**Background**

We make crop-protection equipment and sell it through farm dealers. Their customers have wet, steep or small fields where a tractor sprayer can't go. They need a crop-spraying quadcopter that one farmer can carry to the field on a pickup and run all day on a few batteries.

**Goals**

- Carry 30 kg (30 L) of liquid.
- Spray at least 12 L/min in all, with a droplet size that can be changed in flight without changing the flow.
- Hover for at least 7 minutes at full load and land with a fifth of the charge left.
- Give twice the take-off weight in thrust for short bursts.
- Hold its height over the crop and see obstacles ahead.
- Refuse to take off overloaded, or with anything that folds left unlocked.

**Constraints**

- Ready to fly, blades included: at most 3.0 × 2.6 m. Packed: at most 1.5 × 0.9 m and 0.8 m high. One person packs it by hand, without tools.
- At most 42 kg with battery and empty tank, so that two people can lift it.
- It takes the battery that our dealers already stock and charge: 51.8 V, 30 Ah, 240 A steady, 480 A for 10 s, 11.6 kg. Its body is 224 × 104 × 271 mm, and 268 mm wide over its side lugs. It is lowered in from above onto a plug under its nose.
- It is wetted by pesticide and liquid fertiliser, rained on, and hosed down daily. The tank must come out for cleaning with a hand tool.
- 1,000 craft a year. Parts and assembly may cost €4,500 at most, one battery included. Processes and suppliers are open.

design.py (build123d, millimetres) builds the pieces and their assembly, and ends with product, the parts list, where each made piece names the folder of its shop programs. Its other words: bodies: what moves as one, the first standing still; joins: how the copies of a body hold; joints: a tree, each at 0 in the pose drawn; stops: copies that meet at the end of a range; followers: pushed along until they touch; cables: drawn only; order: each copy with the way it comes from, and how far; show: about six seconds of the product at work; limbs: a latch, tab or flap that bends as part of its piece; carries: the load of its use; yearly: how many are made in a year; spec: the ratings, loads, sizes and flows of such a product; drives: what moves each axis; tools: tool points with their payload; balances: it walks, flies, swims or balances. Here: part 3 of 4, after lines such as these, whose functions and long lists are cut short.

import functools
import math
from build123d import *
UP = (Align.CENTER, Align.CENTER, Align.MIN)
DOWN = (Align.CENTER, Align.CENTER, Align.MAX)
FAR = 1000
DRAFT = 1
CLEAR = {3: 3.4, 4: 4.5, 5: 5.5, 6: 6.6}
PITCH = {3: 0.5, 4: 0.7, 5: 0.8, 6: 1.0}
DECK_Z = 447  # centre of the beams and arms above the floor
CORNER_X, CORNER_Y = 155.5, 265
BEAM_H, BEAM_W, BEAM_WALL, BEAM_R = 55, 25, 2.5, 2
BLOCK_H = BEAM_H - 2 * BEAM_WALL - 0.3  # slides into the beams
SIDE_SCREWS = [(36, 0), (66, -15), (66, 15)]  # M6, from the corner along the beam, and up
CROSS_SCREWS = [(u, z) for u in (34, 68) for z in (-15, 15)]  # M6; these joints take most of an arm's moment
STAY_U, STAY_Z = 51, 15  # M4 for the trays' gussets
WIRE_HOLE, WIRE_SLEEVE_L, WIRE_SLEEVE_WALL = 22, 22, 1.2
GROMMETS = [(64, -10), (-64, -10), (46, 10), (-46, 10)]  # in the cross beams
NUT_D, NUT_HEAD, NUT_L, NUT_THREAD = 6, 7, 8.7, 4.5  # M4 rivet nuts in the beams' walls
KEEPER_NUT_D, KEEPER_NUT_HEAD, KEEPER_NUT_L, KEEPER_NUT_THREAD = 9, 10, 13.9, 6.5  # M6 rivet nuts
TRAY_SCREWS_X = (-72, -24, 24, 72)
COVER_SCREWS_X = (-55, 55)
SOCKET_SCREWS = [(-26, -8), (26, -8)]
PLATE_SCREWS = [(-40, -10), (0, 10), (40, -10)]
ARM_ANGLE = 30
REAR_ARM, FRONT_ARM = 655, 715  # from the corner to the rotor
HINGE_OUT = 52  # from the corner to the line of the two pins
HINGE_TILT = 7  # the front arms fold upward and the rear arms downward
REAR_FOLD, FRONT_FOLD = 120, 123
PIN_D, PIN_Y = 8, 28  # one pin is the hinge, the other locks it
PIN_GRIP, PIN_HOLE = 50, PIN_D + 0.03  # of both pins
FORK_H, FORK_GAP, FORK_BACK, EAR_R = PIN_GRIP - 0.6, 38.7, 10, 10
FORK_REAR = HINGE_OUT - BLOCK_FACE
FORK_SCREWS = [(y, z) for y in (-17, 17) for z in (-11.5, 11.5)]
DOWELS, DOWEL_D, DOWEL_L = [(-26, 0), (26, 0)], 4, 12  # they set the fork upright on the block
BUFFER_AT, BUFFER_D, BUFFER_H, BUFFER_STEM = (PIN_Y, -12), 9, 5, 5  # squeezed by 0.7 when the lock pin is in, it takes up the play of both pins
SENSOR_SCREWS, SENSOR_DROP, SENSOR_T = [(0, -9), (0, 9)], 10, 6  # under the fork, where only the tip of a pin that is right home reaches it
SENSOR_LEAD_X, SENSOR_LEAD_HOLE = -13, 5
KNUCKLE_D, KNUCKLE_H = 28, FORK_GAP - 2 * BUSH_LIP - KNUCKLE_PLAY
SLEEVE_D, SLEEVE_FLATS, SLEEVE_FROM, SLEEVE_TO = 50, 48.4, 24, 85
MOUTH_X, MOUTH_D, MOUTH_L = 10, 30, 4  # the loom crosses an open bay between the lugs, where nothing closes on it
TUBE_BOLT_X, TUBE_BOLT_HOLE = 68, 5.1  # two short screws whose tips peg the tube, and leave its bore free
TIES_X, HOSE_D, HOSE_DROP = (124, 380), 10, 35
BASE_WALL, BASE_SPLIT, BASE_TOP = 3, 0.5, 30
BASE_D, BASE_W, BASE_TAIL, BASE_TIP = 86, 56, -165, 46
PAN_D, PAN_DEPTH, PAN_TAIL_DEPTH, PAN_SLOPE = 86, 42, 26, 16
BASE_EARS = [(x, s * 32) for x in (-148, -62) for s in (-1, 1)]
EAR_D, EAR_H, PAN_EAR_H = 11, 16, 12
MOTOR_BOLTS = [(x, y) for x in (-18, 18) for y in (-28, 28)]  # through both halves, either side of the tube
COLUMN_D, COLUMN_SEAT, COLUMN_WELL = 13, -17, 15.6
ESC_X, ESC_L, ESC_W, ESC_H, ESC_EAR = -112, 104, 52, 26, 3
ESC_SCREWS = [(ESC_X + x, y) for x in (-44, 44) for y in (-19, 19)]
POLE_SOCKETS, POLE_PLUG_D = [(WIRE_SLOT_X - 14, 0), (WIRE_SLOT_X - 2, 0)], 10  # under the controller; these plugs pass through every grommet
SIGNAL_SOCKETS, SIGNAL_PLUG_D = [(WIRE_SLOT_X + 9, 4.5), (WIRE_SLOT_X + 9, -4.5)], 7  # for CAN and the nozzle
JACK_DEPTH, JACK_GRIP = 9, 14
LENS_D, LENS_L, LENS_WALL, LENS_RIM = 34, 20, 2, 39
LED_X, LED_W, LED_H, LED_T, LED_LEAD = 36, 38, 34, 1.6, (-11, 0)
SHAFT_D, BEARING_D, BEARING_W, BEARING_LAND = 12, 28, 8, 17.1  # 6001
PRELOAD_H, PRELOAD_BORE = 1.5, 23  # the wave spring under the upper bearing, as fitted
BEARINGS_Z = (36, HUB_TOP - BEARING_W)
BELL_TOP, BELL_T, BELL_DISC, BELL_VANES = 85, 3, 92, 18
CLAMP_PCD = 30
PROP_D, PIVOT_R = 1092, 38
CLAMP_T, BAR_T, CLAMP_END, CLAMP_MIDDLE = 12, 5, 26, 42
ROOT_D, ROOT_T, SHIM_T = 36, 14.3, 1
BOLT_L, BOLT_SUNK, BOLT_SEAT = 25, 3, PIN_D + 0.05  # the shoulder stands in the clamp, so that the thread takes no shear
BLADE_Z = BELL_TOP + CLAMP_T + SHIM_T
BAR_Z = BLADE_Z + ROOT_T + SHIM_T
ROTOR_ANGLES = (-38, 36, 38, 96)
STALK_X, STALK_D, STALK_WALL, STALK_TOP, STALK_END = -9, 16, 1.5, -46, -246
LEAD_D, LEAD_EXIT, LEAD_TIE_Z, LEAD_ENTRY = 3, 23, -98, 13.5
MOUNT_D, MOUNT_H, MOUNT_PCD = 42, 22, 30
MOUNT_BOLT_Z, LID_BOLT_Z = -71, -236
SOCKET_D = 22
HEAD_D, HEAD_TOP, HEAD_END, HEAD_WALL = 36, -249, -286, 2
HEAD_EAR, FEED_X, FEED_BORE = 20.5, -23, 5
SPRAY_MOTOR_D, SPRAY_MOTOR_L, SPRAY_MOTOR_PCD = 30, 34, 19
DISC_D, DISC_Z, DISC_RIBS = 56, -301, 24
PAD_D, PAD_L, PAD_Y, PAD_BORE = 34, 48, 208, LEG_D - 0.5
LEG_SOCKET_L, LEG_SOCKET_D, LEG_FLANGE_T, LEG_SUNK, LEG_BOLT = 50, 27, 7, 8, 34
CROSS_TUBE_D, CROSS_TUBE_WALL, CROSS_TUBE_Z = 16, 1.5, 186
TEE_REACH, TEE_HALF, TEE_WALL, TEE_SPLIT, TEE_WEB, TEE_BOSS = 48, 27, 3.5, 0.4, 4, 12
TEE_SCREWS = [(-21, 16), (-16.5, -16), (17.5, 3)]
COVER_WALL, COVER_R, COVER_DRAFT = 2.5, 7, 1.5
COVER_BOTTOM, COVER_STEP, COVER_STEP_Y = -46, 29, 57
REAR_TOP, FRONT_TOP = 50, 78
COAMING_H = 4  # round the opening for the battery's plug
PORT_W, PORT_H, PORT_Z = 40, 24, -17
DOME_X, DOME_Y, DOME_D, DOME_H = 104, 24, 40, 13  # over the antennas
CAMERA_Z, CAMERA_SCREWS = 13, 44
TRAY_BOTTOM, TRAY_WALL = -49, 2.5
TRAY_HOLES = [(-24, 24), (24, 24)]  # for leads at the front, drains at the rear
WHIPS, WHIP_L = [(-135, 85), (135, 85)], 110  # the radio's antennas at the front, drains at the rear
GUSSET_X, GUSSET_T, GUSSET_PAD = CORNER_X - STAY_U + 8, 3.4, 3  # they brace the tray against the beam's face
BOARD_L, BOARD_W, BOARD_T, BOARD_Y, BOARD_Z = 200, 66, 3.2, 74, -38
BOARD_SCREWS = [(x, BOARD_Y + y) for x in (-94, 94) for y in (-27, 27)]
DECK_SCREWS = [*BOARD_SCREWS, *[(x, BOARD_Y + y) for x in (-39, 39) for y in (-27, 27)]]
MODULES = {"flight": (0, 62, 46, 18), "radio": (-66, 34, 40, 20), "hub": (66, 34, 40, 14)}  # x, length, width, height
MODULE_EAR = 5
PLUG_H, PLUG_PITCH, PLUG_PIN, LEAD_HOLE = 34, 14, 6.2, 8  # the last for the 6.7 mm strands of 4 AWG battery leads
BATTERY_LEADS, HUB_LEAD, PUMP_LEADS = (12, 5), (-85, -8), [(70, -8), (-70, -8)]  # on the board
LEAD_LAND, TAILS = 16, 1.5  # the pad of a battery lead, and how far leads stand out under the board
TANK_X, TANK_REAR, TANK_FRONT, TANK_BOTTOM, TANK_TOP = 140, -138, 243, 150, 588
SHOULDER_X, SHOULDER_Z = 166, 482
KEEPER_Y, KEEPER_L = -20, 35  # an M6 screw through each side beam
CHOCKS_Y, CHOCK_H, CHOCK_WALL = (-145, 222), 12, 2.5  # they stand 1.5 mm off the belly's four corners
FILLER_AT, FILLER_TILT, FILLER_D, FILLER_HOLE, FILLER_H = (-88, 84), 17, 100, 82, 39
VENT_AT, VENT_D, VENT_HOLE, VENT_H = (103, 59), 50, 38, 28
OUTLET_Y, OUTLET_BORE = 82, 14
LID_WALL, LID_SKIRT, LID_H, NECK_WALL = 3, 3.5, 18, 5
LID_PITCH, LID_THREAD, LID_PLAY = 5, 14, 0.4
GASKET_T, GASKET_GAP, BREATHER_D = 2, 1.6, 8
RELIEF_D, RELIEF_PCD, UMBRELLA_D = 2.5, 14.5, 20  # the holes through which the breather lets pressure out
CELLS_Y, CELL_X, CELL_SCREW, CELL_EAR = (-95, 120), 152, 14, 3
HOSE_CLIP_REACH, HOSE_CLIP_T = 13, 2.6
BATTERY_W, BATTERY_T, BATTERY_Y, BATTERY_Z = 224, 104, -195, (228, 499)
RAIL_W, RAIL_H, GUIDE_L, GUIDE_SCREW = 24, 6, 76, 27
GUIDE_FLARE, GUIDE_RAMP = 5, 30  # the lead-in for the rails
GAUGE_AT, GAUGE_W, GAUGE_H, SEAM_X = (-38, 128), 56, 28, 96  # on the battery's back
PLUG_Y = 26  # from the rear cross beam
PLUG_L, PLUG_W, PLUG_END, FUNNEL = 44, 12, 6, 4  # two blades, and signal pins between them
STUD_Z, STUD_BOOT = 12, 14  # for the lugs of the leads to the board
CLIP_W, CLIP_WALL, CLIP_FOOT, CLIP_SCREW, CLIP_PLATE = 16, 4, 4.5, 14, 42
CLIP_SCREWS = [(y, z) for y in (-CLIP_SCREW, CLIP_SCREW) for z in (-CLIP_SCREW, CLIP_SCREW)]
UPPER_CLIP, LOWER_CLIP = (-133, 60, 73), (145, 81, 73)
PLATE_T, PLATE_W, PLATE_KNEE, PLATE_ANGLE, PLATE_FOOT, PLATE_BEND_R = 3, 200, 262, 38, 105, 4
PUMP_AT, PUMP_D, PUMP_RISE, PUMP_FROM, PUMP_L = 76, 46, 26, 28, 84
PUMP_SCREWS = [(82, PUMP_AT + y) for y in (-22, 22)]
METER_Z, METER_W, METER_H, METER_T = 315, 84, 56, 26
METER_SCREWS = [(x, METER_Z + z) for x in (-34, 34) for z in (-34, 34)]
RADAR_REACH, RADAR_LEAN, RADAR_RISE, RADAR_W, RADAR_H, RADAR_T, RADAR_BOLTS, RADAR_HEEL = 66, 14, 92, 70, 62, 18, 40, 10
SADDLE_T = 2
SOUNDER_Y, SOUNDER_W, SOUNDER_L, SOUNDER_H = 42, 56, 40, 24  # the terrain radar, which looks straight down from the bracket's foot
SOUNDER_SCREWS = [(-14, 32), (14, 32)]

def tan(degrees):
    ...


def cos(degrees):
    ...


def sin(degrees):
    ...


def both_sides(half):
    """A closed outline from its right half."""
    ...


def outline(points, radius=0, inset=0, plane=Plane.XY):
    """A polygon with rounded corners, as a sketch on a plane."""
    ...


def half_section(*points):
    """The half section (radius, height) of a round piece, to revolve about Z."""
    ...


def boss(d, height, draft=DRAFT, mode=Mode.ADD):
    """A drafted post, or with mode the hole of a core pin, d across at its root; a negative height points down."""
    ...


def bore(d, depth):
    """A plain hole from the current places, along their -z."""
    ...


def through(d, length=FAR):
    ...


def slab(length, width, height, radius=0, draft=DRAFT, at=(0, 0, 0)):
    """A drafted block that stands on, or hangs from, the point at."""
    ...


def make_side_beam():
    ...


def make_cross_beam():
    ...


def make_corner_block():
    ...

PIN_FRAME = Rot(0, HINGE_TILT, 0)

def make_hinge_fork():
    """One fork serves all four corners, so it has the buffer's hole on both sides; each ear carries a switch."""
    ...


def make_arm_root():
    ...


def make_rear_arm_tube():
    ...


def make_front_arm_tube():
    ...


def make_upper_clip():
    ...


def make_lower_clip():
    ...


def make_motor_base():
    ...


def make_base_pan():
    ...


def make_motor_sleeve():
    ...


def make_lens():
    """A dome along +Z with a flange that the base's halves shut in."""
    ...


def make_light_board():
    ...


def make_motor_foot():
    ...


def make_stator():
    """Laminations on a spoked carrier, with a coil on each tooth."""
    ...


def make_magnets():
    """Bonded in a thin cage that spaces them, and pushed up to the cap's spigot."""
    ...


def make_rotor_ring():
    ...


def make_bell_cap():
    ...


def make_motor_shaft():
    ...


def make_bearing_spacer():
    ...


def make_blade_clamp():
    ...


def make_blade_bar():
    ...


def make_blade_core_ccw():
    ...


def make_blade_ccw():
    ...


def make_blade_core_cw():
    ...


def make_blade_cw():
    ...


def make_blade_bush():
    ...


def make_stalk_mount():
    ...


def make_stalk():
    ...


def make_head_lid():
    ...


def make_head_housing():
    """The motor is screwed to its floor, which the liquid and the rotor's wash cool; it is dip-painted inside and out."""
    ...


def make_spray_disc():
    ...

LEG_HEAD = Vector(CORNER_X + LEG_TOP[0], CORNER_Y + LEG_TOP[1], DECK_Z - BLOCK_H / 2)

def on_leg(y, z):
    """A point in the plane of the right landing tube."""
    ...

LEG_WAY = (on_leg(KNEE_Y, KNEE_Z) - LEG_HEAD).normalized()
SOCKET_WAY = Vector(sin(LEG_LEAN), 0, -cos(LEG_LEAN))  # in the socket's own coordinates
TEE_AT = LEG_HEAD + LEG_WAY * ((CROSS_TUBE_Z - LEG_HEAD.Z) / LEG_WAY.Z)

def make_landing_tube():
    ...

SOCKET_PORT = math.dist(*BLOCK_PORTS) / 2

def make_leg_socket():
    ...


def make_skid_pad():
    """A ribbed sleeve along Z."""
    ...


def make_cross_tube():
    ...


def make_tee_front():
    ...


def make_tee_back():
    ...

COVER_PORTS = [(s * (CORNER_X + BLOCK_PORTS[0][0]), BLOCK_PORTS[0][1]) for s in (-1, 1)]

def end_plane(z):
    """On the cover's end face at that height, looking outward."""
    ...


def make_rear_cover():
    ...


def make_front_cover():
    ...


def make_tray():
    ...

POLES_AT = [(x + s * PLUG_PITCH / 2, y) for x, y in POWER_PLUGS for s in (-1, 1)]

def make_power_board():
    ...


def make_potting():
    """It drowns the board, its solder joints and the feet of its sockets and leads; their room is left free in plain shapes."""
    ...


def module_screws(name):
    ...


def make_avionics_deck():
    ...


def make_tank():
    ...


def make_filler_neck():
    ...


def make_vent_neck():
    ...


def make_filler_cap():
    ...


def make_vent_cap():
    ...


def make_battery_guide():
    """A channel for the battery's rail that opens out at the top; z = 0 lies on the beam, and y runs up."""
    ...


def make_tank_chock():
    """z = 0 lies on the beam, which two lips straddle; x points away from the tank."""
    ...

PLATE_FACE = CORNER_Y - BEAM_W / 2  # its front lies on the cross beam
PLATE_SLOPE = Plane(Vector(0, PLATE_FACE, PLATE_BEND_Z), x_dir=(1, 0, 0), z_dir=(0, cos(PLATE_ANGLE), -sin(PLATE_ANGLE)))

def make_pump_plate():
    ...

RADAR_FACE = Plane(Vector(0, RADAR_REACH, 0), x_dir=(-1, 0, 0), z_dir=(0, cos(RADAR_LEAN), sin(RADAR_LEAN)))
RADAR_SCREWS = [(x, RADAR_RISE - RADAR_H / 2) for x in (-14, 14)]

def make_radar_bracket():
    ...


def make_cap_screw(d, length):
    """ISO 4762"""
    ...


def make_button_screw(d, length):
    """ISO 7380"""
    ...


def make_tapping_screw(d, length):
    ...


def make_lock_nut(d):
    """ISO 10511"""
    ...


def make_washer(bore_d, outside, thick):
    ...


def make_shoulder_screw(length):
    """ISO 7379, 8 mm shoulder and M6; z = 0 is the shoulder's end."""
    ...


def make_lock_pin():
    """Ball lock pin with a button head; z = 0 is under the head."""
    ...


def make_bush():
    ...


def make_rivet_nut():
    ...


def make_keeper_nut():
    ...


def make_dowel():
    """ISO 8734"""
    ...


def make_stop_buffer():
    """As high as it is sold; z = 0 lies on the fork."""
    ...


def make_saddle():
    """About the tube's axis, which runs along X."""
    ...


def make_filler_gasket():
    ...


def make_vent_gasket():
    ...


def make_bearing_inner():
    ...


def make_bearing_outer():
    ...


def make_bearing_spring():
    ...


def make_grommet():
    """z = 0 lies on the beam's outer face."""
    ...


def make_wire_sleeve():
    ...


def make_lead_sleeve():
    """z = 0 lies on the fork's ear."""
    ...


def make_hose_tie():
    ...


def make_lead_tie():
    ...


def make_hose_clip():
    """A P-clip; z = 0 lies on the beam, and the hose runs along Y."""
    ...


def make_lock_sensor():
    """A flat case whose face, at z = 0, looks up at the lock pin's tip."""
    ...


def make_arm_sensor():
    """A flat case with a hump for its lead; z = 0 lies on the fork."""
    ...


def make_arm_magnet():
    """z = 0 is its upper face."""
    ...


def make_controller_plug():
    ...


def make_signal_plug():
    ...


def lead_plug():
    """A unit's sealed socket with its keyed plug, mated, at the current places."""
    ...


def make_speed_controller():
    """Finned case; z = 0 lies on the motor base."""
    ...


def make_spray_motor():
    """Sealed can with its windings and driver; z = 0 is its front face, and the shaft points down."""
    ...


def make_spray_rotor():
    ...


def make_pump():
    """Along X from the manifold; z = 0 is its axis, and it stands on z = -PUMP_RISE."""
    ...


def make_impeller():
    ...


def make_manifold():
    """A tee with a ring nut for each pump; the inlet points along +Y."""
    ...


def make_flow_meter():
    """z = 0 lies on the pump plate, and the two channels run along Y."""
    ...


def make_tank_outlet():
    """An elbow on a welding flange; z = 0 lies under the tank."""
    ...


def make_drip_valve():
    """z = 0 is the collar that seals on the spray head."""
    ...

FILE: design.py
def make_breather():
    """A duckbill that lets air in, under an umbrella that lifts to let it out; z = 0 lies on the cap."""
    r = BREATHER_D / 2
    with BuildPart() as valve:
        revolve(half_section((3, 1.6), (r + 1, 1.6), (UMBRELLA_D / 2, 0.6), (UMBRELLA_D / 2, 0), (r, 0), (r, -LID_WALL), (r + 0.8, -LID_WALL), (r - 0.3, -LID_WALL - 2), (r - 0.6, -12), (2.7, -12)))
    return valve.part


STRAINER_RIM = 1.5


def make_strainer():
    with BuildPart() as cup:
        revolve(half_section((0, -46), (27, -46), (32, 0), (FILLER_D / 2 - 0.2, 0), (FILLER_D / 2 - 0.2, STRAINER_RIM), (30.8, STRAINER_RIM), (26, -45), (0, -45)))
        with Locations((0, 0, -25)):
            with PolarLocations(30, 16):
                Box(10, 1.5, 34, mode=Mode.SUBTRACT)
    return cup.part


def make_load_cell():
    with BuildPart() as cell:
        add(slab(17, 2 * CELL_SCREW + 10, CELL_EAR, 2, 0))
        with Locations((-1, 0)):
            Cylinder(7, SHOULDER_Z - DECK_Z - BEAM_H / 2, align=UP)
        with Locations((0, CELL_SCREW), (0, -CELL_SCREW)):
            through(CLEAR[4])
    return cell.part


def make_battery():
    """About the middle of its foot; its lugs rest on the guides, and its nose carries the plug."""
    height, seat = BATTERY_Z[1] - BATTERY_Z[0], DECK_Z + BEAM_H / 2 - BATTERY_Z[0]
    plug, nose = -CORNER_Y - PLUG_Y - BATTERY_Y, DECK_Z + COVER_STEP + COVER_WALL + COAMING_H + 0.5 - BATTERY_Z[0]
    with BuildPart() as battery:
        add(slab(BATTERY_W, BATTERY_T, height, 9, 0))
        fillet(battery.edges().group_by(Axis.Z)[-1], 4)
        Box(FAR, BATTERY_T - 44, 12, mode=Mode.SUBTRACT)
        with Locations(*[(sx * SEAM_X, sy * BATTERY_T / 2) for sx in (-1, 1) for sy in (-1, 1)]):
            Box(2, 2, 2 * height, mode=Mode.SUBTRACT)
        with BuildSketch(Plane.XZ.offset(BATTERY_T / 2)):
            with Locations(GAUGE_AT):
                RectangleRounded(GAUGE_W, GAUGE_H, 3)
        extrude(amount=-1.5, mode=Mode.SUBTRACT)
        with Locations((0, 0, seat)):
            Box(BATTERY_W + 2 * RAIL_H, RAIL_W, seat - 12, align=DOWN)
            Box(BATTERY_W + 44, 44, 16, align=UP)
        latch = BATTERY_W / 2 + RAIL_H  # sprung latches that reach 3 mm under the guides; they are drawn nearly let in
        extrude(outline(both_sides([(latch, seat - BEAM_H - 8), (latch + 1.1, seat - BEAM_H - 1), (latch + 1.1, seat - BEAM_H - 0.1)]), plane=Plane.XZ), 8, both=True)
        with Locations(*[(s * BATTERY_W / 2, y, 14) for s in (-1, 1) for y in (-34, -22, 22, 34)]):
            Box(3, 4, seat - BEAM_H - 14, align=UP, mode=Mode.SUBTRACT)
        add(slab(76, 76, height - nose - 3, 6, 0, (0, plug + 20, nose)))
        with Locations((0, plug, nose)):
            blades = Box(PLUG_L - 0.2, PLUG_W - 0.2, nose + BATTERY_Z[0] - DECK_Z - PLUG_END, align=DOWN)
        chamfer(blades.edges().group_by(Axis.Z)[0], 1)
        with Locations((0, 0, height)):
            with GridLocations(0, 44, 1, 2):
                Box(130, 24, 44, mode=Mode.SUBTRACT)  # the handle lies between two wells
    return battery.part


def make_battery_socket():
    """In a cover's coordinates."""
    face, top, depth = BEAM_W / 2, COVER_STEP - 0.5, 2 * PLUG_Y - BEAM_W
    with BuildPart() as socket:
        with Locations((0, face, -16)):
            Box(38, depth, top + 16, align=(Align.CENTER, Align.MIN, Align.MIN))
            Box(64, 3, 16, align=(Align.CENTER, Align.MIN, Align.MIN))
        add(slab(PLUG_L + 14, depth, top, 2, 0, (0, PLUG_Y, 0)))
        with Locations(*[Plane((s * BATTERY_LEADS[0], face + depth, STUD_Z), z_dir=(0, 1, 0)) for s in (-1, 1)]):
            boss(18, STUD_BOOT, 10)
        add(slab(PLUG_L + 2 * FUNNEL, PLUG_W + 2 * FUNNEL, -FUNNEL / tan(GUIDE_RAMP), draft=GUIDE_RAMP, at=(0, PLUG_Y, top)), mode=Mode.SUBTRACT)
        with Locations((0, PLUG_Y, PLUG_END - 1)):
            Box(PLUG_L, PLUG_W, top, align=UP, mode=Mode.SUBTRACT)
            bore(5, BEAM_H)  # a drain
        with Locations(*[Plane((x, face, z), z_dir=(0, 1, 0)) for x, z in SOCKET_SCREWS]):
            through(CLEAR[4], 8)
    return socket.part


def make_power_plug():
    """Single-pole socket and plug, mated over an O-ring; z = 0 lies on the board."""
    r, pin = POLE_PLUG_D / 2, PLUG_PIN / 2 - 0.1
    with BuildPart() as plug:
        revolve(half_section((0, -BOARD_T - TAILS), (pin, -BOARD_T - TAILS), (pin, 0), (r + 1, 0), (r + 1, PLUG_H - JACK_GRIP), (r, PLUG_H - JACK_GRIP), (r, PLUG_H - 3), (r - 1.5, PLUG_H), (0, PLUG_H)))
    return plug.part


def make_service_port():
    """Snaps into the cover's window; z = 0 lies on the cover."""
    with BuildPart() as port:
        add(slab(PORT_W, PORT_H, 2, 3, 0))
        add(slab(PORT_W - 6.3, PORT_H - 6.3, -11, 2, 0))
        wide = (PORT_W - 6) / 2
        extrude(outline(both_sides([(wide - 0.5, -9), (wide + 0.6, -COVER_WALL - 1), (wide + 0.6, -COVER_WALL - 0.05)]), plane=Plane.XZ), 4, both=True)
        with Locations((0, 0, 2)):
            with GridLocations(15, 0, 2, 1):
                Box(9, 11, 14, mode=Mode.SUBTRACT)
    return port.part


def make_camera():
    """z = 0 lies on the cover."""
    with BuildPart() as camera:
        add(slab(CAMERA_SCREWS + 12, 26, 6, 6, 0))
        revolve(half_section((0, 0), (13, 0), (13, 10), (18, 18), (18, 34), (13, 42), (8, 42), (7, 40), (0, 40)))
        with PolarLocations(CAMERA_SCREWS / 2, 2):
            through(3, 11)
    return camera.part


def make_antenna():
    with BuildPart() as antenna:
        boss(26, -8, 0.5)
    return antenna.part


WHIP_STUD = 12


def make_link_antenna():
    """A whip on a bulkhead stud; z = 0 lies under the tray."""
    with BuildPart() as whip:
        revolve(half_section((0, WHIP_STUD), (2.5, WHIP_STUD), (3, WHIP_STUD - 0.5), (3, 0), (6.5, 0), (6.5, -18), (5, -22), (4, 2 - WHIP_L), (2.5, -WHIP_L), (0, -WHIP_L)))
    return whip.part


def module(name):
    """A cased board with two ears and a row of sockets."""
    _, length, width, height = MODULES[name]
    with BuildPart() as case:
        add(slab(length, width, height, 3, 2))
        with BuildSketch():
            SlotCenterToCenter(width + 2 * MODULE_EAR, 8, rotation=90)
        extrude(amount=2.5)
        with Locations(*[(0, y) for _, y in module_screws(name)]):
            through(CLEAR[3])
        with Locations((0, -width / 2 + 6, height)):
            with GridLocations(11, 0, int(length // 12), 1):
                Box(8, 4, 6, mode=Mode.SUBTRACT)
    return case.part


def make_flight_controller():
    return module("flight")


def make_radio():
    return module("radio")


def make_can_hub():
    return module("hub")


def make_radar():
    with BuildPart() as radar:
        add(slab(RADAR_W, RADAR_H, RADAR_T, 6, 3))
        chamfer(radar.edges().group_by(Axis.Z)[-1], 2)
        with Locations(*[(x, 0) for x, _ in RADAR_SCREWS]):
            through(4, 16)
        with Locations(Plane((0, RADAR_H / 2 - 1, RADAR_T / 2 - 1), z_dir=(0, 1, 0))):
            lead_plug()
    return radar.part


def make_terrain_radar():
    """In the bracket's coordinates."""
    with BuildPart() as radar:
        add(slab(SOUNDER_W, SOUNDER_L, -SOUNDER_H, 6, 3, (0, SOUNDER_Y, 0)))
        chamfer(radar.edges().group_by(Axis.Z)[0], 2)
        with Locations(*SOUNDER_SCREWS):
            bore(4, 8)
        with Locations(Plane((1 - SOUNDER_W / 2, SOUNDER_Y, -SOUNDER_H / 2), z_dir=(-1, 0, 0))):
            lead_plug()
    return radar.part


# ---------------------------------------------------------------- places

FLIP = Rot(180, 0, 0)
CORNERS = [(-1, -1), (1, -1), (1, 1), (-1, 1)]
ARMS = ["rear left", "rear right", "front right", "front left"]
SIDES = (-1, 1)


def facing(at, way, x=None):
    return Plane(at, x_dir=x, z_dir=way).location


BLOCKS = [facing((sx * CORNER_X, sy * CORNER_Y, DECK_Z), (0, 0, sx * sy), (sx, 0, 0)) for sx, sy in CORNERS]
HINGES = [facing((sx * CORNER_X, sy * CORNER_Y, DECK_Z), (0, 0, 1), (sx * cos(ARM_ANGLE), sy * sin(ARM_ANGLE), 0)) * Pos(HINGE_OUT, 0) for sx, sy in CORNERS]
FORKS = [hinge * (FLIP if sy < 0 else Location()) for hinge, (_, sy) in zip(HINGES, CORNERS)]
PIVOTS = [hinge * Rot(0, sy * HINGE_TILT, 0) * Pos(0, -sx * sy * PIN_Y) for hinge, (sx, sy) in zip(HINGES, CORNERS)]
LOCKS = [hinge * Rot(0, sy * HINGE_TILT, 0) * Pos(0, sx * sy * PIN_Y) for hinge, (sx, sy) in zip(HINGES, CORNERS)]
SENSORS = [hinge * Rot(0, sy * HINGE_TILT, 0) * Pos(0, 0, -FORK_H / 2 - SENSOR_DROP) * Rot(0, 0, 90 - 90 * sx * sy) for hinge, (sx, sy) in zip(HINGES, CORNERS)]
LEAD_HOLES = [hinge * Rot(0, sy * HINGE_TILT, 0) * Pos(SENSOR_LEAD_X, 0, -FORK_H / 2) for hinge, (_, sy) in zip(HINGES, CORNERS)]
ARM_SENSORS = [hinge * Rot(0, sy * HINGE_TILT, 0) * Pos(0, 0, FORK_H / 2) for hinge, (_, sy) in zip(HINGES, CORNERS)]
FORK_FACES = [fork * Plane.YZ.offset(FORK_BACK - FORK_REAR).location for fork in FORKS]
TIPS = [hinge * Pos((FRONT_ARM if sy > 0 else REAR_ARM) - HINGE_OUT, 0) for hinge, (_, sy) in zip(HINGES, CORNERS)]
ROTORS = [tip * Rot(0, 0, angle) for tip, angle in zip(TIPS, ROTOR_ANGLES)]
ROOTS = [rotor * Rot(0, 0, turn) * Pos(PIVOT_R, 0) for rotor in ROTORS for turn in (0, 180)]
HEADS = [tip * Pos(STALK_X, 0) for tip in TIPS[:2]]
FOLDS = [-sx * sy * (FRONT_FOLD if sy > 0 else REAR_FOLD) for sx, sy in CORNERS]
ENDS = [facing((0, s * CORNER_Y, DECK_Z), (0, 0, 1), (s, 0, 0)) for s in SIDES]
REAR, FRONT = ENDS
LEGS = [facing((sx * LEG_HEAD.X, sy * LEG_HEAD.Y, LEG_HEAD.Z), (0, 0, 1), (sx, sy, 0)) for sx, sy in CORNERS]
LEG_BOLTS = [leg * facing(SOCKET_WAY * LEG_BOLT, (0, 1, 0)) for leg in LEGS]
LEG_BOLT_R = LEG_SOCKET_D / 2 + 1 - (LEG_BOLT + 6) * tan(DRAFT)
TEES = [facing((sx * TEE_AT.X, sy * TEE_AT.Y, TEE_AT.Z), Vector(sx, 0, 0).cross(Vector(0, -sy * LEG_WAY.Y, -LEG_WAY.Z)), (sx, 0, 0)) for sx, sy in CORNERS]
BEAM_FACE = CORNER_X + BEAM_W / 2
CLIPS = [facing((s * BEAM_FACE, clip[0], DECK_Z), (0, -s * up, 0), (s, 0, 0)) for clip, up in ((UPPER_CLIP, 1), (LOWER_CLIP, -1)) for s in SIDES]
GUIDES = [facing((s * (BEAM_FACE - BEAM_W), BATTERY_Y, DECK_Z), (-s, 0, 0), (0, -s, 0)) for s in SIDES]
CHOCKS = [facing((s * (BEAM_FACE - BEAM_W), y, DECK_Z), (-s, 0, 0), (0, y, 0)) for s in SIDES for y in CHOCKS_Y]
CELLS = [facing((s * CELL_X, y, DECK_Z + BEAM_H / 2), (0, 0, 1), (s, 0, 0)) for s in SIDES for y in CELLS_Y]
HOSE_CLIPS = [facing((s * CELL_X, y - CELL_SCREW, DECK_Z - BEAM_H / 2), (0, 0, -1), (s, 0, 0)) for s in SIDES for y in CELLS_Y]
KEEPERS = [facing((s * BEAM_FACE, KEEPER_Y, DECK_Z), (s, 0, 0)) for s in SIDES]
HOSE_SIDES = [Vector(0, sx * sy * cos(HOSE_DROP), -sin(HOSE_DROP)) for sx, sy in CORNERS[:2]]
FILLER = Pos(*FILLER_AT, TANK_TOP) * Rot(0, -FILLER_TILT, 0)
VENT = Pos(*VENT_AT, TANK_TOP)
PUMP_LINE = PLATE_SLOPE.location * Pos(0, PUMP_AT, PUMP_RISE)
PUMPS = [PUMP_LINE * Rot(0, 0, turn) for turn in (180, 0)]
METER = facing((0, PLATE_FACE, METER_Z), (0, 1, 0), (-1, 0, 0))
RADAR_FOOT = Pos(0, TEE_AT.Y, CROSS_TUBE_Z + CROSS_TUBE_D / 2 + SADDLE_T)
SADDLES = [Pos(s * RADAR_BOLTS / 2, TEE_AT.Y, CROSS_TUBE_Z) * turn for turn in (Location(), FLIP) for s in SIDES]
RADAR = RADAR_FOOT * RADAR_FACE.location * Pos(0, RADAR_SCREWS[0][1])
BOARDS = [end * Pos(0, BOARD_Y, BOARD_Z) for end in ENDS]
CAMERA = FRONT * end_plane(CAMERA_Z).location
PORT = REAR * end_plane(PORT_Z).location
LIGHT_WAY = Rot(0, 90, 0)
FILLER_GASKETS_Z = (FILLER_H + GASKET_GAP / 2, FILLER_H + STRAINER_RIM + 1.5 * GASKET_GAP)

# The rivet nuts on the beams' faces, by what is screwed to them
TRAY_NUTS = [end * Pos(x, 0, -BEAM_H / 2) * FLIP for end in ENDS for x in TRAY_SCREWS_X]
COVER_NUTS = [end * Pos(x, 0, BEAM_H / 2) for end in ENDS for x in COVER_SCREWS_X]
SOCKET_NUTS = [REAR * facing((x, BEAM_W / 2, z), (0, 1, 0)) for x, z in SOCKET_SCREWS]
PLATE_NUTS = [FRONT * facing((x, -BEAM_W / 2, z), (0, -1, 0)) for x, z in PLATE_SCREWS]
CLIP_NUTS = [at * facing((0, y, z), (1, 0, 0)) for at in CLIPS for y, z in CLIP_SCREWS]
GUIDE_NUTS = [at * Pos(s * GUIDE_SCREW, 0) for at in GUIDES for s in SIDES]
CELL_NUTS = [at * Pos(0, s * CELL_SCREW) for at in CELLS for s in SIDES]
NUTS = [*TRAY_NUTS, *COVER_NUTS, *SOCKET_NUTS, *PLATE_NUTS, *CLIP_NUTS, *GUIDE_NUTS, *CELL_NUTS, *HOSE_CLIPS, *CHOCKS]


def ring_of(pcd, count, start):
    return [Rot(0, 0, start + k * 360 / count) * Pos(pcd / 2, 0) for k in range(count)]


if __name__ == "__main__":
    side_beam, cross_beam, block, fork, root, bush = make_side_beam(), make_cross_beam(), make_corner_block(), make_hinge_fork(), make_arm_root(), make_bush()
    rear_tube, front_tube, base, pan, lens, light = make_rear_arm_tube(), make_front_arm_tube(), make_motor_base(), make_base_pan(), make_lens(), make_light_board()
    foot, stator, magnets, ring, bell, shaft = make_motor_foot(), make_stator(), make_magnets(), make_rotor_ring(), make_bell_cap(), make_motor_shaft()
    clamp, bar, blade_ccw, blade_cw, controller = make_blade_clamp(), make_blade_bar(), make_blade_ccw(), make_blade_cw(), make_speed_controller()
    mount, stalk, lid, housing, disc, spray_motor, spray_rotor = make_stalk_mount(), make_stalk(), make_head_lid(), make_head_housing(), make_spray_disc(), make_spray_motor(), make_spray_rotor()
    leg, socket, pad, cross_tube, tee_front, tee_back = make_landing_tube(), make_leg_socket(), make_skid_pad(), make_cross_tube(), make_tee_front(), make_tee_back()
    tray, guide, upper_clip, lower_clip, pump, impeller = make_tray(), make_battery_guide(), make_upper_clip(), make_lower_clip(), make_pump(), make_impeller()
    grommet, sensor, lock_pin, cell, tie, hose_clip, plug, antenna = make_grommet(), make_lock_sensor(), make_lock_pin(), make_load_cell(), make_hose_tie(), make_hose_clip(), make_power_plug(), make_antenna()
    small_nut, spacer, valve, saddle, filler_gasket = make_rivet_nut(), make_bearing_spacer(), make_drip_valve(), make_saddle(), make_filler_gasket()
    sleeve, eye, core_ccw, core_cw, pole_plug, signal_plug = make_motor_sleeve(), make_blade_bush(), make_blade_core_ccw(), make_blade_core_cw(), make_controller_plug(), make_signal_plug()
    dowel, buffer, liner, chock = make_dowel(), make_stop_buffer(), make_wire_sleeve(), make_tank_chock()
    assembly = Compound(children=[
        *[facing((s * CORNER_X, 0, DECK_Z), (0, 0, -s), (0, 1, 0)) * side_beam for s in SIDES],  # Side beam
        *[end * cross_beam for end in ENDS],  # Cross beam
        *[at * small_nut for at in NUTS],  # Rivet nut
        *[at * make_keeper_nut() for at in KEEPERS],  # Keeper nut
        *[at * block for at in BLOCKS],  # Corner block
        *[at * facing((-u, BEAM_W / 2, z), (0, 1, 0)) * make_button_screw(6, 10) for at in BLOCKS for u, z in CROSS_SCREWS],  # Cross beam screw
        *[at * facing((BEAM_W / 2, -u, z), (1, 0, 0)) * make_button_screw(6, 10) for at in BLOCKS for u, z in SIDE_SCREWS],  # Side beam screw

        *[end * facing((x, BEAM_W / 2, z), (0, 1, 0)) * grommet for end in ENDS for x, z in GROMMETS],  # Grommet
        *[at * Pos(y, z, -FORK_BACK) * dowel for at in FORK_FACES for y, z in DOWELS],  # Dowel
        *[at * fork for at in FORKS],  # Hinge fork
        *[at * Pos(y, z) * make_button_screw(6, 20) for at in FORK_FACES for y, z in FORK_SCREWS],  # Fork screw
        *[at * Pos(sx * BUFFER_AT[0], BUFFER_AT[1]) * buffer for at, (sx, _) in zip(FORK_FACES, CORNERS)],  # Stop buffer
        *[at * facing((x, 0, 0), (1, 0, 0)) * liner for x in (FORK_BACK - FORK_REAR - WIRE_SLEEVE_L, MOUTH_X) for at in FORKS],  # Wire sleeve
        *[at * make_lead_sleeve() for at in (*[hole * FLIP for hole in LEAD_HOLES], *[top * Pos(SENSOR_LEAD_X, 0) for top in ARM_SENSORS])],  # Lead sleeve
        *[at * sensor for at in SENSORS],  # Lock sensor
        *[at * Pos(x, y) * make_washer(3.2, 6, SENSOR_DROP) for at in SENSORS for x, y in SENSOR_SCREWS],  # Sensor spacer
        *[at * Pos(x, y, -SENSOR_T) * FLIP * make_button_screw(3, 20) for at in SENSORS for x, y in SENSOR_SCREWS],  # Sensor screw
        *[at * make_arm_sensor() for at in ARM_SENSORS],  # Arm sensor
        *[at * Pos(x, y, SENSOR_T) * make_button_screw(3, 10) for at in ARM_SENSORS for x, y in SENSOR_SCREWS],  # Arm sensor screw
        *[at * Pos(0, 0, (KNUCKLE_H - FORK_H) / 2) * make_arm_magnet() for at in ARM_SENSORS],  # Arm magnet
        *[at * Pos(0, 0, -FORK_H / 2) * make_shoulder_screw(PIN_GRIP) for at in PIVOTS],  # Hinge bolt
        *[at * Pos(0, 0, FORK_H / 2 + 0.05) * make_washer(8.4, 16, 0.5) for at in PIVOTS],  # Hinge wave washer
        *[at * Pos(0, 0, -FORK_H / 2) * FLIP * make_washer(6.4, 12, 1.6) for at in PIVOTS],  # Hinge washer
        *[at * Pos(0, 0, -FORK_H / 2 - 1.6) * FLIP * make_lock_nut(6) for at in PIVOTS],  # Hinge nut
        *[at * Pos(0, 0, FORK_H / 2) * lock_pin for at in LOCKS],  # Lock pin
        *[at * upper_clip for at in CLIPS[:2]],  # Upper clip
        *[at * lower_clip for at in CLIPS[2:]],  # Lower clip
        *[at * Pos(0, 0, CLIP_FOOT - (CLIP_SCREW - 2) * tan(0.5)) * make_button_screw(4, 14) for at in CLIP_NUTS],  # Clip screw
        *[at * root for at in FORKS],  # Arm root
        *[at * PIN_FRAME * Pos(0, y) * turn * Pos(0, 0, KNUCKLE_H / 2) * bush for at in FORKS for turn in (Location(), FLIP) for y in (-PIN_Y, PIN_Y)],  # Bush
        *[at * rear_tube for at in TIPS[:2]],  # Rear arm tube
        *[at * front_tube for at in TIPS[2:]],  # Front arm tube
        *[at * turn * Pos(TUBE_BOLT_X, 0, SLEEVE_FLATS / 2) * make_button_screw(5, 6) for at in HINGES for turn in (Location(), FLIP)],  # Tube bolt
        *[at * facing((x, 0, 0), (1, 0, 0), side) * tie for at, side in zip(HINGES, HOSE_SIDES) for x in TIES_X],  # Hose tie
        *[at * base for at in TIPS],  # Motor base
        *[at * pan for at in TIPS],  # Base pan
        *[at * Pos(x, y, -BASE_SPLIT - PAN_EAR_H) * FLIP * make_tapping_screw(4.2, 25) for at in TIPS for x, y in BASE_EARS],  # Base screw
        *[at * Pos(BASE_TIP - BASE_WALL - 0.6 - LENS_WALL, 0) * LIGHT_WAY * lens for at in TIPS[:2]],  # Red lens
        *[at * Pos(BASE_TIP - BASE_WALL - 0.6 - LENS_WALL, 0) * LIGHT_WAY * lens for at in TIPS[2:]],  # Green lens
        *[at * Pos(LED_X + 0.1, 0) * LIGHT_WAY * light for at in TIPS],  # Light board
        *[at * Pos(ESC_X, 0, BASE_TOP) * controller for at in TIPS],  # Speed controller
        *[at * Pos(x, y, BASE_TOP + ESC_EAR) * make_tapping_screw(2.9, 9.5) for at in TIPS for x, y in ESC_SCREWS],  # Controller screw
        *[at * Pos(x, y, BASE_TOP) * pole_plug for at in TIPS for x, y in POLE_SOCKETS],  # Controller plug
        *[at * Pos(x, y, BASE_TOP) * signal_plug for (x, y), tips in zip(SIGNAL_SOCKETS, (TIPS, TIPS[:2])) for at in tips],  # Signal plug
        *[at * foot for at in TIPS],  # Motor foot
        *[at * Pos(x, y, COLUMN_SEAT) * sleeve for at in TIPS for x, y in MOTOR_BOLTS],  # Motor sleeve
        *[at * Pos(x, y, COLUMN_SEAT) * FLIP * make_washer(5.3, 15, 1) for at in TIPS for x, y in MOTOR_BOLTS],  # Motor washer
        *[at * Pos(x, y, COLUMN_SEAT - 1) * FLIP * make_cap_screw(5, 55) for at in TIPS for x, y in MOTOR_BOLTS],  # Motor screw
        *[at * stator for at in TIPS],  # Stator
        *[at * Pos(0, 0, z) * make_bearing_outer() for at in TIPS for z in BEARINGS_Z],  # Bearing outer ring
        *[at * Pos(0, 0, z) * make_bearing_inner() for at in ROTORS for z in BEARINGS_Z],  # Bearing inner ring
        *[at * Pos(0, 0, BEARINGS_Z[1] - PRELOAD_H) * make_bearing_spring() for at in TIPS],  # Bearing spring
        *[at * Pos(0, 0, BEARINGS_Z[0] + BEARING_W) * spacer for at in ROTORS],  # Bearing spacer
        *[at * shaft for at in ROTORS],  # Motor shaft
        *[at * Pos(0, 0, BEARINGS_Z[0]) * FLIP * make_washer(5.3, 15, 1) for at in ROTORS],  # Shaft washer
        *[at * Pos(0, 0, BEARINGS_Z[0] - 1) * FLIP * make_button_screw(5, 10) for at in ROTORS],  # Shaft screw
        *[at * bell for at in ROTORS],  # Bell cap
        *[at * ring for at in ROTORS],  # Rotor ring
        *[at * magnets for at in ROTORS],  # Magnets
        *[at * Pos(0, 0, BELL_TOP) * clamp for at in ROTORS],  # Blade clamp
        *[at * hole * Pos(0, 0, BELL_TOP + CLAMP_T) * make_button_screw(4, 20) for at in ROTORS for hole in ring_of(CLAMP_PCD, 4, 45)],  # Clamp screw
        *[at * Pos(0, 0, BLADE_Z) * blade_ccw for at in ROOTS[0:2] + ROOTS[4:6]],  # Blade CCW
        *[at * Pos(0, 0, BLADE_Z) * blade_cw for at in ROOTS[2:4] + ROOTS[6:8]],  # Blade CW
        *[at * Pos(0, 0, BLADE_Z) * core_ccw for at in ROOTS[0:2] + ROOTS[4:6]],  # Blade core CCW
        *[at * Pos(0, 0, BLADE_Z) * core_cw for at in ROOTS[2:4] + ROOTS[6:8]],  # Blade core CW
        *[at * Pos(0, 0, BLADE_Z) * eye for at in ROOTS],  # Blade bush
        *[at * Pos(0, 0, z) * make_washer(8.2, 26, SHIM_T) for at in ROOTS for z in (BLADE_Z - SHIM_T, BAR_Z - SHIM_T)],  # Blade washer
        *[at * Pos(0, 0, BAR_Z) * bar for at in ROTORS],  # Blade bar
        *[at * Pos(0, 0, BAR_Z + BAR_T + 0.1) * make_washer(8.4, 16, 0.5) for at in ROOTS],  # Wave washer
        *[at * Pos(0, 0, BELL_TOP + CLAMP_T - BOLT_SUNK) * make_shoulder_screw(BOLT_L) for at in ROOTS],  # Blade bolt
        *[at * mount for at in HEADS],  # Stalk mount
        *[at * hole * Pos(0, 0, BASE_WALL - PAN_DEPTH) * make_tapping_screw(4.2, 13) for at in HEADS for hole in ring_of(MOUNT_PCD, 2, 90)],  # Mount screw
        *[at * stalk for at in HEADS],  # Stalk
        *[at * facing((0, SOCKET_D / 2 + 0.08, z), (0, 1, 0)) * make_button_screw(3, 30) for at in HEADS for z in (MOUNT_BOLT_Z, LID_BOLT_Z)],  # Stalk bolt
        *[at * facing((0, -SOCKET_D / 2 - 0.08, z), (0, -1, 0)) * make_lock_nut(3) for at in HEADS for z in (MOUNT_BOLT_Z, LID_BOLT_Z)],  # Stalk nut
        *[at * Pos(0, 0, LEAD_TIE_Z) * make_lead_tie() for at in HEADS],  # Lead tie
        *[at * lid for at in HEADS],  # Head lid
        *[at * hole * Pos(0, 0, STALK_END) * make_button_screw(3, 10) for at in HEADS for hole in ring_of(2 * HEAD_EAR, 2, 90)],  # Lid screw
        *[at * housing for at in HEADS],  # Head housing
        *[at * Pos(FEED_X, 0, HEAD_TOP) * valve for at in HEADS],  # Drip valve
        *[at * Pos(0, 0, HEAD_END + HEAD_WALL) * spray_motor for at in HEADS],  # Spray motor
        *[at * Pos(0, 0, HEAD_END + HEAD_WALL) * spray_rotor for at in HEADS],  # Spray rotor
        *[at * hole * Pos(0, 0, HEAD_END) * FLIP * make_button_screw(3, 6) for at in HEADS for hole in ring_of(SPRAY_MOTOR_PCD, 2, 90)],  # Spray motor screw
        *[at * disc for at in HEADS],  # Spray disc
        *[at * Pos(0, 0, DISC_Z) * FLIP * make_lock_nut(4) for at in HEADS],  # Disc nut
        *[Rot(0, 0, turn) * leg for turn in (180, 0)],  # Landing tube
        *[at * socket for at in LEGS],  # Leg socket
        *[at * Pos(0, s * SOCKET_PORT, -LEG_FLANGE_T) * FLIP * make_cap_screw(5, 14) for at in LEGS for s in SIDES],  # Leg screw
        *[at * Pos(0, 0, LEG_BOLT_R + 0.06) * make_button_screw(4, 35) for at in LEG_BOLTS],  # Leg bolt
        *[at * FLIP * Pos(0, 0, LEG_BOLT_R + 0.06) * make_lock_nut(4) for at in LEG_BOLTS],  # Leg nut
        *[facing((sx * on_leg(0, PAD_D / 2).X, sy * PAD_Y, PAD_D / 2), (0, 1, 0)) * pad for sx, sy in CORNERS],  # Skid pad
        *[Rot(0, 0, turn) * Pos(0, TEE_AT.Y, CROSS_TUBE_Z) * cross_tube for turn in (180, 0)],  # Cross tube
        *[at * tee_front for at in TEES],  # Tee front
        *[at * tee_back for at in TEES],  # Tee back
        *[at * Pos(x, y, TEE_SPLIT + TEE_WEB) * make_tapping_screw(4.2, 16) for at in TEES for x, y in TEE_SCREWS],  # Tee screw
        *[end * tray for end in ENDS],  # Tray
        *[at * Pos(0, 0, TRAY_WALL) * make_button_screw(4, 12) for at in TRAY_NUTS],  # Tray screw
        *[end * facing((s * (CORNER_X - STAY_U), BEAM_W / 2 + GUSSET_PAD + 0.02, STAY_Z), (0, 1, 0)) * make_button_screw(4, 12) for end in ENDS for s in SIDES],  # Gusset screw
        *[FRONT * Pos(x, y, TRAY_BOTTOM) * FLIP * grommet for x, y in TRAY_HOLES],  # Tray grommet
        *[FRONT * Pos(x, y, TRAY_BOTTOM) * make_link_antenna() for x, y in WHIPS],  # Link antenna
        *[FRONT * Pos(x, y, TRAY_BOTTOM + TRAY_WALL) * make_lock_nut(6) for x, y in WHIPS],  # Antenna nut
        BOARDS[0] * make_power_board(),  # Power board-1
        *[BOARDS[0] * Pos(x, y, BOARD_T) * plug for x, y in POLES_AT],  # Power plug
        REAR * make_potting(),  # Potting-1
        BOARDS[1] * make_avionics_deck(),  # Avionics deck-1
        *[end * Pos(x, y, BOARD_Z + thick) * make_tapping_screw(2.9, 9.5) for end, thick, screws in zip(ENDS, (BOARD_T, PLATE_T), (BOARD_SCREWS, DECK_SCREWS)) for x, y in screws],  # Board screw
        BOARDS[1] * Pos(MODULES["flight"][0], 0, PLATE_T) * make_flight_controller(),  # Flight controller-1
        BOARDS[1] * Pos(MODULES["radio"][0], 0, PLATE_T) * make_radio(),  # Radio-1
        BOARDS[1] * Pos(MODULES["hub"][0], 0, PLATE_T) * make_can_hub(),  # CAN hub-1
        *[BOARDS[1] * Pos(x, y, PLATE_T + 2.5) * make_button_screw(3, 6) for name in MODULES for x, y in module_screws(name)],  # Module screw
        REAR * make_battery_socket(),  # Battery socket-1
        *[at * Pos(0, 0, 3) * make_button_screw(4, 12) for at in SOCKET_NUTS],  # Socket screw
        REAR * make_rear_cover(),  # Rear cover-1
        FRONT * make_front_cover(),  # Front cover-1
        *[end * Pos(x, y, BLOCK_H / 2 + COVER_WALL) * make_button_screw(5, 10) for end in ENDS for x, y in COVER_PORTS],  # Cover corner screw
        *[end * Pos(x, 0, z + COVER_WALL) * make_button_screw(4, 12) for end, z in zip(ENDS, (COVER_STEP, BEAM_H / 2)) for x in COVER_SCREWS_X],  # Cover screw
        PORT * make_service_port(),  # Service port-1
        CAMERA * make_camera(),  # Camera-1
        *[CAMERA * hole * Pos(0, 0, -COVER_WALL) * FLIP * make_button_screw(3, 6) for hole in ring_of(CAMERA_SCREWS, 2, 0)],  # Camera screw
        *[FRONT * Pos(s * DOME_X, DOME_Y, FRONT_TOP + DOME_H - COVER_WALL) * antenna for s in SIDES],  # Antenna
        *[at * guide for at in GUIDES],  # Battery guide
        *[at * Pos(0, 0, 3) * make_button_screw(4, 12) for at in GUIDE_NUTS],  # Guide screw
        *[at * chock for at in CHOCKS],  # Tank chock
        *[at * Pos(0, 0, 3) * make_button_screw(4, 12) for at in CHOCKS],  # Chock screw
        Pos(0, BATTERY_Y, BATTERY_Z[0]) * make_battery(),  # Battery-1
        *[at * cell for at in CELLS],  # Load cell
        *[at * Pos(0, 0, CELL_EAR) * make_button_screw(4, 12) for at in CELL_NUTS],  # Cell screw
        *[at * hose_clip for at in HOSE_CLIPS],  # Hose clip
        *[at * Pos(0, 0, HOSE_CLIP_T) * make_button_screw(4, 12) for at in HOSE_CLIPS],  # Hose clip screw
        Location() * make_tank(),  # Tank-1
        *[at * make_button_screw(6, KEEPER_L) for at in KEEPERS],  # Keeper screw
        FILLER * make_filler_neck(),  # Filler neck-1
        *[FILLER * Pos(0, 0, z) * filler_gasket for z in FILLER_GASKETS_Z],  # Filler gasket
        FILLER * Pos(0, 0, FILLER_H + GASKET_GAP) * make_strainer(),  # Strainer-1
        FILLER * Pos(0, 0, FILLER_H + STRAINER_RIM + 2 * GASKET_GAP) * make_filler_cap(),  # Filler cap-1
        VENT * make_vent_neck(),  # Vent neck-1
        VENT * Pos(0, 0, VENT_H + GASKET_GAP / 2) * make_vent_gasket(),  # Vent gasket-1
        VENT * Pos(0, 0, VENT_H + GASKET_GAP) * make_vent_cap(),  # Vent cap-1
        VENT * Pos(0, 0, VENT_H + GASKET_GAP + LID_WALL) * make_breather(),  # Breather-1
        Pos(0, OUTLET_Y, TANK_BOTTOM) * make_tank_outlet(),  # Tank outlet-1
        Location() * make_pump_plate(),  # Pump plate-1
        *[at * Pos(0, 0, PLATE_T) * make_button_screw(4, 12) for at in PLATE_NUTS],  # Plate screw
        *[at * pump for at in PUMPS],  # Pump
        *[at * impeller for at in PUMPS],  # Impeller
        PUMP_LINE * make_manifold(),  # Manifold-1
        *[PLATE_SLOPE.location * Pos(s * x, y, -PLATE_T) * FLIP * make_button_screw(4, 8) for s in SIDES for x, y in PUMP_SCREWS],  # Pump screw
        METER * make_flow_meter(),  # Flow meter-1
        *[facing((x, PLATE_FACE - PLATE_T, z), (0, -1, 0)) * make_button_screw(4, 8) for x, z in METER_SCREWS],  # Meter screw
        *[at * saddle for at in SADDLES],  # Saddle
        RADAR_FOOT * make_radar_bracket(),  # Radar bracket-1
        *[RADAR_FOOT * Pos(s * RADAR_BOLTS / 2, 0, PLATE_T) * make_button_screw(4, 30) for s in SIDES],  # Bracket bolt
        *[RADAR_FOOT * Pos(s * RADAR_BOLTS / 2, 0, -CROSS_TUBE_D - 2 * SADDLE_T) * FLIP * make_lock_nut(4) for s in SIDES],  # Bracket nut
        RADAR * make_radar(),  # Radar-1
        *[RADAR * Pos(x, 0, -PLATE_T) * FLIP * make_button_screw(4, 8) for x, _ in RADAR_SCREWS],  # Radar screw
        RADAR_FOOT * make_terrain_radar(),  # Terrain radar-1
        *[RADAR_FOOT * Pos(x, y, PLATE_T) * make_button_screw(4, 8) for x, y in SOUNDER_SCREWS],  # Terrain radar screw
    ])


# ---------------------------------------------------------------- product

def point(at, x=0, y=0, z=0):
    return [round(v, 3) for v in (at * Pos(x, y, z)).position]


def way(at, x=0, y=0, z=1):
    return [round(v, 6) for v in ((at * Pos(x, y, z)).position - at.position).normalized()]


def copies(name, count=1, group=0):
    """The names of the group-th run of count copies."""
    return [f"{name}-{group * count + k + 1}" for k in range(count)]


def one(name, k=0):
    return f"{name}-{k + 1}"


def tapped(d, places, start, end, pitch=None, male=False):
    return [{"male": male, "d": d, "pitch": pitch or PITCH[d], "from": point(at, z=start), "to": point(at, z=end)} for at in places]


def made(name, material, finish, **more):
    return {name: {"folder": name.lower().replace(" ", "_"), "material": material, "finish": finish, **more}}


def bought(name, sold_as, material, finish, grams, **more):
    return {name: {"bought": sold_as, "material": material, "finish": finish, "grams": grams, **more}}


def put(names, at=Location(), towards=(0, 0, 1), travel=40, **more):
    return {"put": [names] if isinstance(names, str) else names, "from": way(at, *towards), "travel": travel, **more}


def tube_of(i):
    return one("Front arm tube" if i > 1 else "Rear arm tube", i % 2)


def clip_of(i):
    return one("Upper clip" if i > 1 else "Lower clip", i in (1, 2))


def lens_of(i):
    return one("Green lens" if i > 1 else "Red lens", i % 2)


def blades_of(i, name="Blade"):
    return copies(f"{name} {'CW' if i % 2 else 'CCW'}", 2, i // 2)


def blade_shots(i, k):
    """From the inside out: bush, core, blade."""
    return [one("Blade bush", 2 * i + k), blades_of(i, "Blade core")[k], blades_of(i)[k]]


def plugs_of(i):
    return [*copies("Controller plug", 2, i), *copies("Signal plug", 6)[i::4]]


BELOW, OUT, BACK = (0, 0, -1), (1, 0, 0), (-1, 0, 0)
BLACK, ANODISED, ORANGE = "black plastic", "black anodised", "#f0703a plastic"
NYLON, ALLOY, PROFILE = "PA6-GF30", "aluminium 6061-T6", "aluminium 6063-T6"
MOTOR = "frameless outrunner motor 9426, 95 rpm/V, 54 V 2800 W, 36 slots, 42 poles, varnished windings"
SPRAY_MOTOR = "sealed brushless nozzle motor with driver, 54 V 170 W, 15000 rpm"
PUMP = "self-priming flexible impeller pump with brushless motor, driver and union nut, 54 V 100 W, 7.5 L/min at 1.5 bar"
# The 6001 bearings are ordered with rubber seals on both sides.
STANDARD = {
    "ISO7380 M4x20": ["Clamp screw"], "ISO7380 M5x10": ["Shaft screw"], "ISO7380 M6x10": ["Cross beam screw", "Side beam screw"], "ISO7380 M6x20": ["Fork screw"], "ISO4762 M5x55": ["Motor screw"], "ISO4762 M5x14": ["Leg screw"],
    "ISO10511 M6": ["Hinge nut"], "ISO7089 M6": ["Hinge washer"], "DIN137 M8": ["Wave washer", "Hinge wave washer"], "BEARING 6001": ["Bearing outer ring", "Bearing inner ring"]}
STAINLESS = {
    "ISO7380 M3x6": ["Spray motor screw", "Module screw", "Camera screw"], "ISO7380 M3x10": ["Lid screw", "Arm sensor screw"], "ISO7380 M3x20": ["Sensor screw"], "ISO7380 M3x30": ["Stalk bolt"],
    "ISO7380 M4x8": ["Pump screw", "Meter screw", "Radar screw", "Terrain radar screw"],
    "ISO7380 M4x12": ["Tray screw", "Gusset screw", "Socket screw", "Cover screw", "Guide screw", "Chock screw", "Cell screw", "Hose clip screw", "Plate screw"], "ISO7380 M4x14": ["Clip screw"],
    "ISO7380 M4x30": ["Bracket bolt"], "ISO7380 M4x35": ["Leg bolt"], "ISO7380 M5x6": ["Tube bolt"], "ISO7380 M5x10": ["Cover corner screw"], "ISO7380 M6x35": ["Keeper screw"],
    "TAPPING 2.9x9.5": ["Controller screw", "Board screw"], "TAPPING 4.2x13": ["Mount screw"], "TAPPING 4.2x16": ["Tee screw"], "TAPPING 4.2x25": ["Base screw"],
    "ISO10511 M3": ["Stalk nut"], "ISO10511 M4": ["Disc nut", "Leg nut", "Bracket nut"], "ISO10511 M6": ["Antenna nut"]}
LARGE_WASHER = ("large washer ISO7093 M5, 15 x 1", "stainless steel 304", "stainless steel", 1.2)
GROMMET = ("rubber grommet for a 20 mm hole, 20 x 15, 2.5 mm panel", "rubber EPDM", "black rubber", 1.5)
HERE = [Location()]
SHOULDER_THREAD = tapped(6, HERE, -2.6, -11, male=True)

PIECES = {
    **made("Side beam", PROFILE, ANODISED), **made("Cross beam", PROFILE, ANODISED),
    **made("Corner block", ALLOY, ANODISED), **made("Hinge fork", ALLOY, ANODISED), **made("Arm root", "aluminium A380", "black paint"),
    **made("Upper clip", NYLON, BLACK), **made("Lower clip", NYLON, BLACK),
    **made("Motor base", NYLON, BLACK), **made("Base pan", NYLON, BLACK), **made("Motor sleeve", ALLOY, "aluminium"),
    "Red lens": {"folder": "lens", "material": "PC", "finish": "#f0606a plastic"}, "Green lens": {"folder": "lens", "material": "PC", "finish": "#3fe08a plastic"},
    **made("Light board", "FR4", "white"), **made("Power board", "FR4", "green"),
    **made("Motor foot", ALLOY, ANODISED), **made("Bearing spacer", ALLOY, "aluminium"), **made("Motor shaft", "stainless steel 303", "stainless steel"), **made("Bell cap", "aluminium A380", "black paint"),
    **made("Rotor ring", "mild steel S235", "black paint"), **made("Blade clamp", ALLOY, ANODISED), **made("Blade bar", ALLOY, ANODISED),
    **made("Blade CCW", NYLON, BLACK), **made("Blade CW", NYLON, BLACK),
    **made("Blade core CCW", NYLON, BLACK), **made("Blade core CW", NYLON, BLACK), **made("Blade bush", "brass C360", "brass"),
    **made("Stalk mount", NYLON, BLACK), **made("Stalk", PROFILE, ANODISED), **made("Head lid", NYLON, BLACK), **made("Head housing", "aluminium A380", "black paint"),
    **made("Spray disc", "acetal (POM)", BLACK),
    **made("Landing tube", ALLOY, "black paint"), **made("Leg socket", "aluminium A380", "black paint"), **made("Skid pad", "rubber EPDM", "black rubber"),
    **made("Cross tube", PROFILE, ANODISED), **made("Tee front", NYLON, BLACK), **made("Tee back", NYLON, BLACK),
    **made("Tray", "PA6-GF30 V0", BLACK), **made("Avionics deck", "aluminium 5052-H32", ANODISED), **made("Rear cover", "ASA", ORANGE), **made("Front cover", "ASA", ORANGE),
    **made("Battery guide", NYLON, BLACK), **made("Tank chock", "acetal (POM)", BLACK), **made("Tank", "HDPE", "#ecece6 plastic"),
    **made("Filler neck", "HDPE", "#ecece6 plastic", threads=tapped(FILLER_D, HERE, FILLER_H - LID_THREAD, FILLER_H, LID_PITCH, True)),
    **made("Vent neck", "HDPE", "#ecece6 plastic", threads=tapped(VENT_D, HERE, VENT_H - LID_THREAD, VENT_H, LID_PITCH, True)),
    **made("Filler cap", "PP", BLACK, threads=tapped(FILLER_D, HERE, LID_WALL - LID_H, 0, LID_PITCH)), **made("Vent cap", "PP", BLACK, threads=tapped(VENT_D, HERE, LID_WALL - LID_H, 0, LID_PITCH)),
    **made("Pump plate", "aluminium 5052-H32", ANODISED), **made("Radar bracket", "aluminium 5052-H32", ANODISED),
    **{name: {"bought": sold_as, "finish": "steel" if "ring" in name else "zinc steel"} for sold_as, names in STANDARD.items() for name in names},
    **{name: {"bought": sold_as, "finish": "stainless steel"} for sold_as, names in STAINLESS.items() for name in names},
    **bought("Rivet nut", "blind rivet nut M4, small countersunk head, sheet 0.5-3, stainless", "stainless steel 304", "stainless steel", 1.1, threads=tapped(4, HERE, NUT_THREAD - NUT_L, -NUT_L)),
    **bought("Keeper nut", "blind rivet nut M6, small countersunk head, sheet 0.5-3, stainless", "stainless steel 304", "stainless steel", 3.4, threads=tapped(6, HERE, KEEPER_NUT_THREAD - KEEPER_NUT_L, -KEEPER_NUT_L)),
    **bought("Dowel", "dowel pin 4 m6 x 12, ISO 8734, stainless", "stainless steel 420", "stainless steel", 1.2),
    **bought("Stop buffer", "push-in polyurethane bumper 9 x 5, 90 Shore A, for a 5 mm hole", "rubber", "black rubber", 0.6),
    **bought("Sensor spacer", "nylon spacer M3 x 10, 6 mm", "PA6", BLACK, 0.2),
    **bought("Bearing spring", "wave spring washer for a 28 mm bearing seat, 23 x 27.5, 2.5 free, 60 N at 1.5", "spring steel", "steel", 0.5),
    **bought("Rear arm tube", "carbon fibre tube 40 x 36 x 592, cut and drilled", "carbon fibre", "#1c1c20 plastic", 217),
    **bought("Front arm tube", "carbon fibre tube 40 x 36 x 652, cut and drilled", "carbon fibre", "#1c1c20 plastic", 239),
    **bought("Hinge bolt", "shoulder screw 8 x 50, M6, ISO 7379, 12.9, zinc flake", "alloy steel 12.9", "zinc steel", 27, threads=SHOULDER_THREAD),
    **bought("Blade bolt", "shoulder screw 8 x 25, M6, ISO 7379, 12.9, zinc flake", "alloy steel 12.9", "zinc steel", 17, threads=SHOULDER_THREAD),
    **bought("Lock pin", "ball lock pin 8 x 50, button head, hardened stainless 17-4PH, 63 kN double shear", "stainless steel 17-4PH", "blackened steel", 32),  # a magnetic grade, as the lock sensor needs
    **bought("Bush", "flanged composite bush 8 x 10 x 7.5, flange 15", "mild steel strip with sintered bronze and PTFE lining", "tin-plated steel", 2.3),
    **bought("Blade washer", "PTFE washer 8.2 x 26 x 1", "PTFE", BLACK, 1),
    **bought("Shaft washer", *LARGE_WASHER), **bought("Motor washer", *LARGE_WASHER),
    **bought("Grommet", *GROMMET), **bought("Tray grommet", *GROMMET), **bought("Saddle", "nylon saddle washer for 16 mm tube, M4", "PA6", BLACK, 0.5),
    **bought("Filler gasket", "flat gasket 90 x 99.6 x 2, EPDM", "rubber EPDM", "black rubber", 3.5), **bought("Vent gasket", "flat gasket 40 x 49.6 x 2, EPDM", "rubber EPDM", "black rubber", 1.6),
    **bought("Breather", "two-way duckbill and umbrella valve for an 8 mm hole, lets air in, and out from 0.01 bar, EPDM", "rubber EPDM", "black rubber", 0.7),
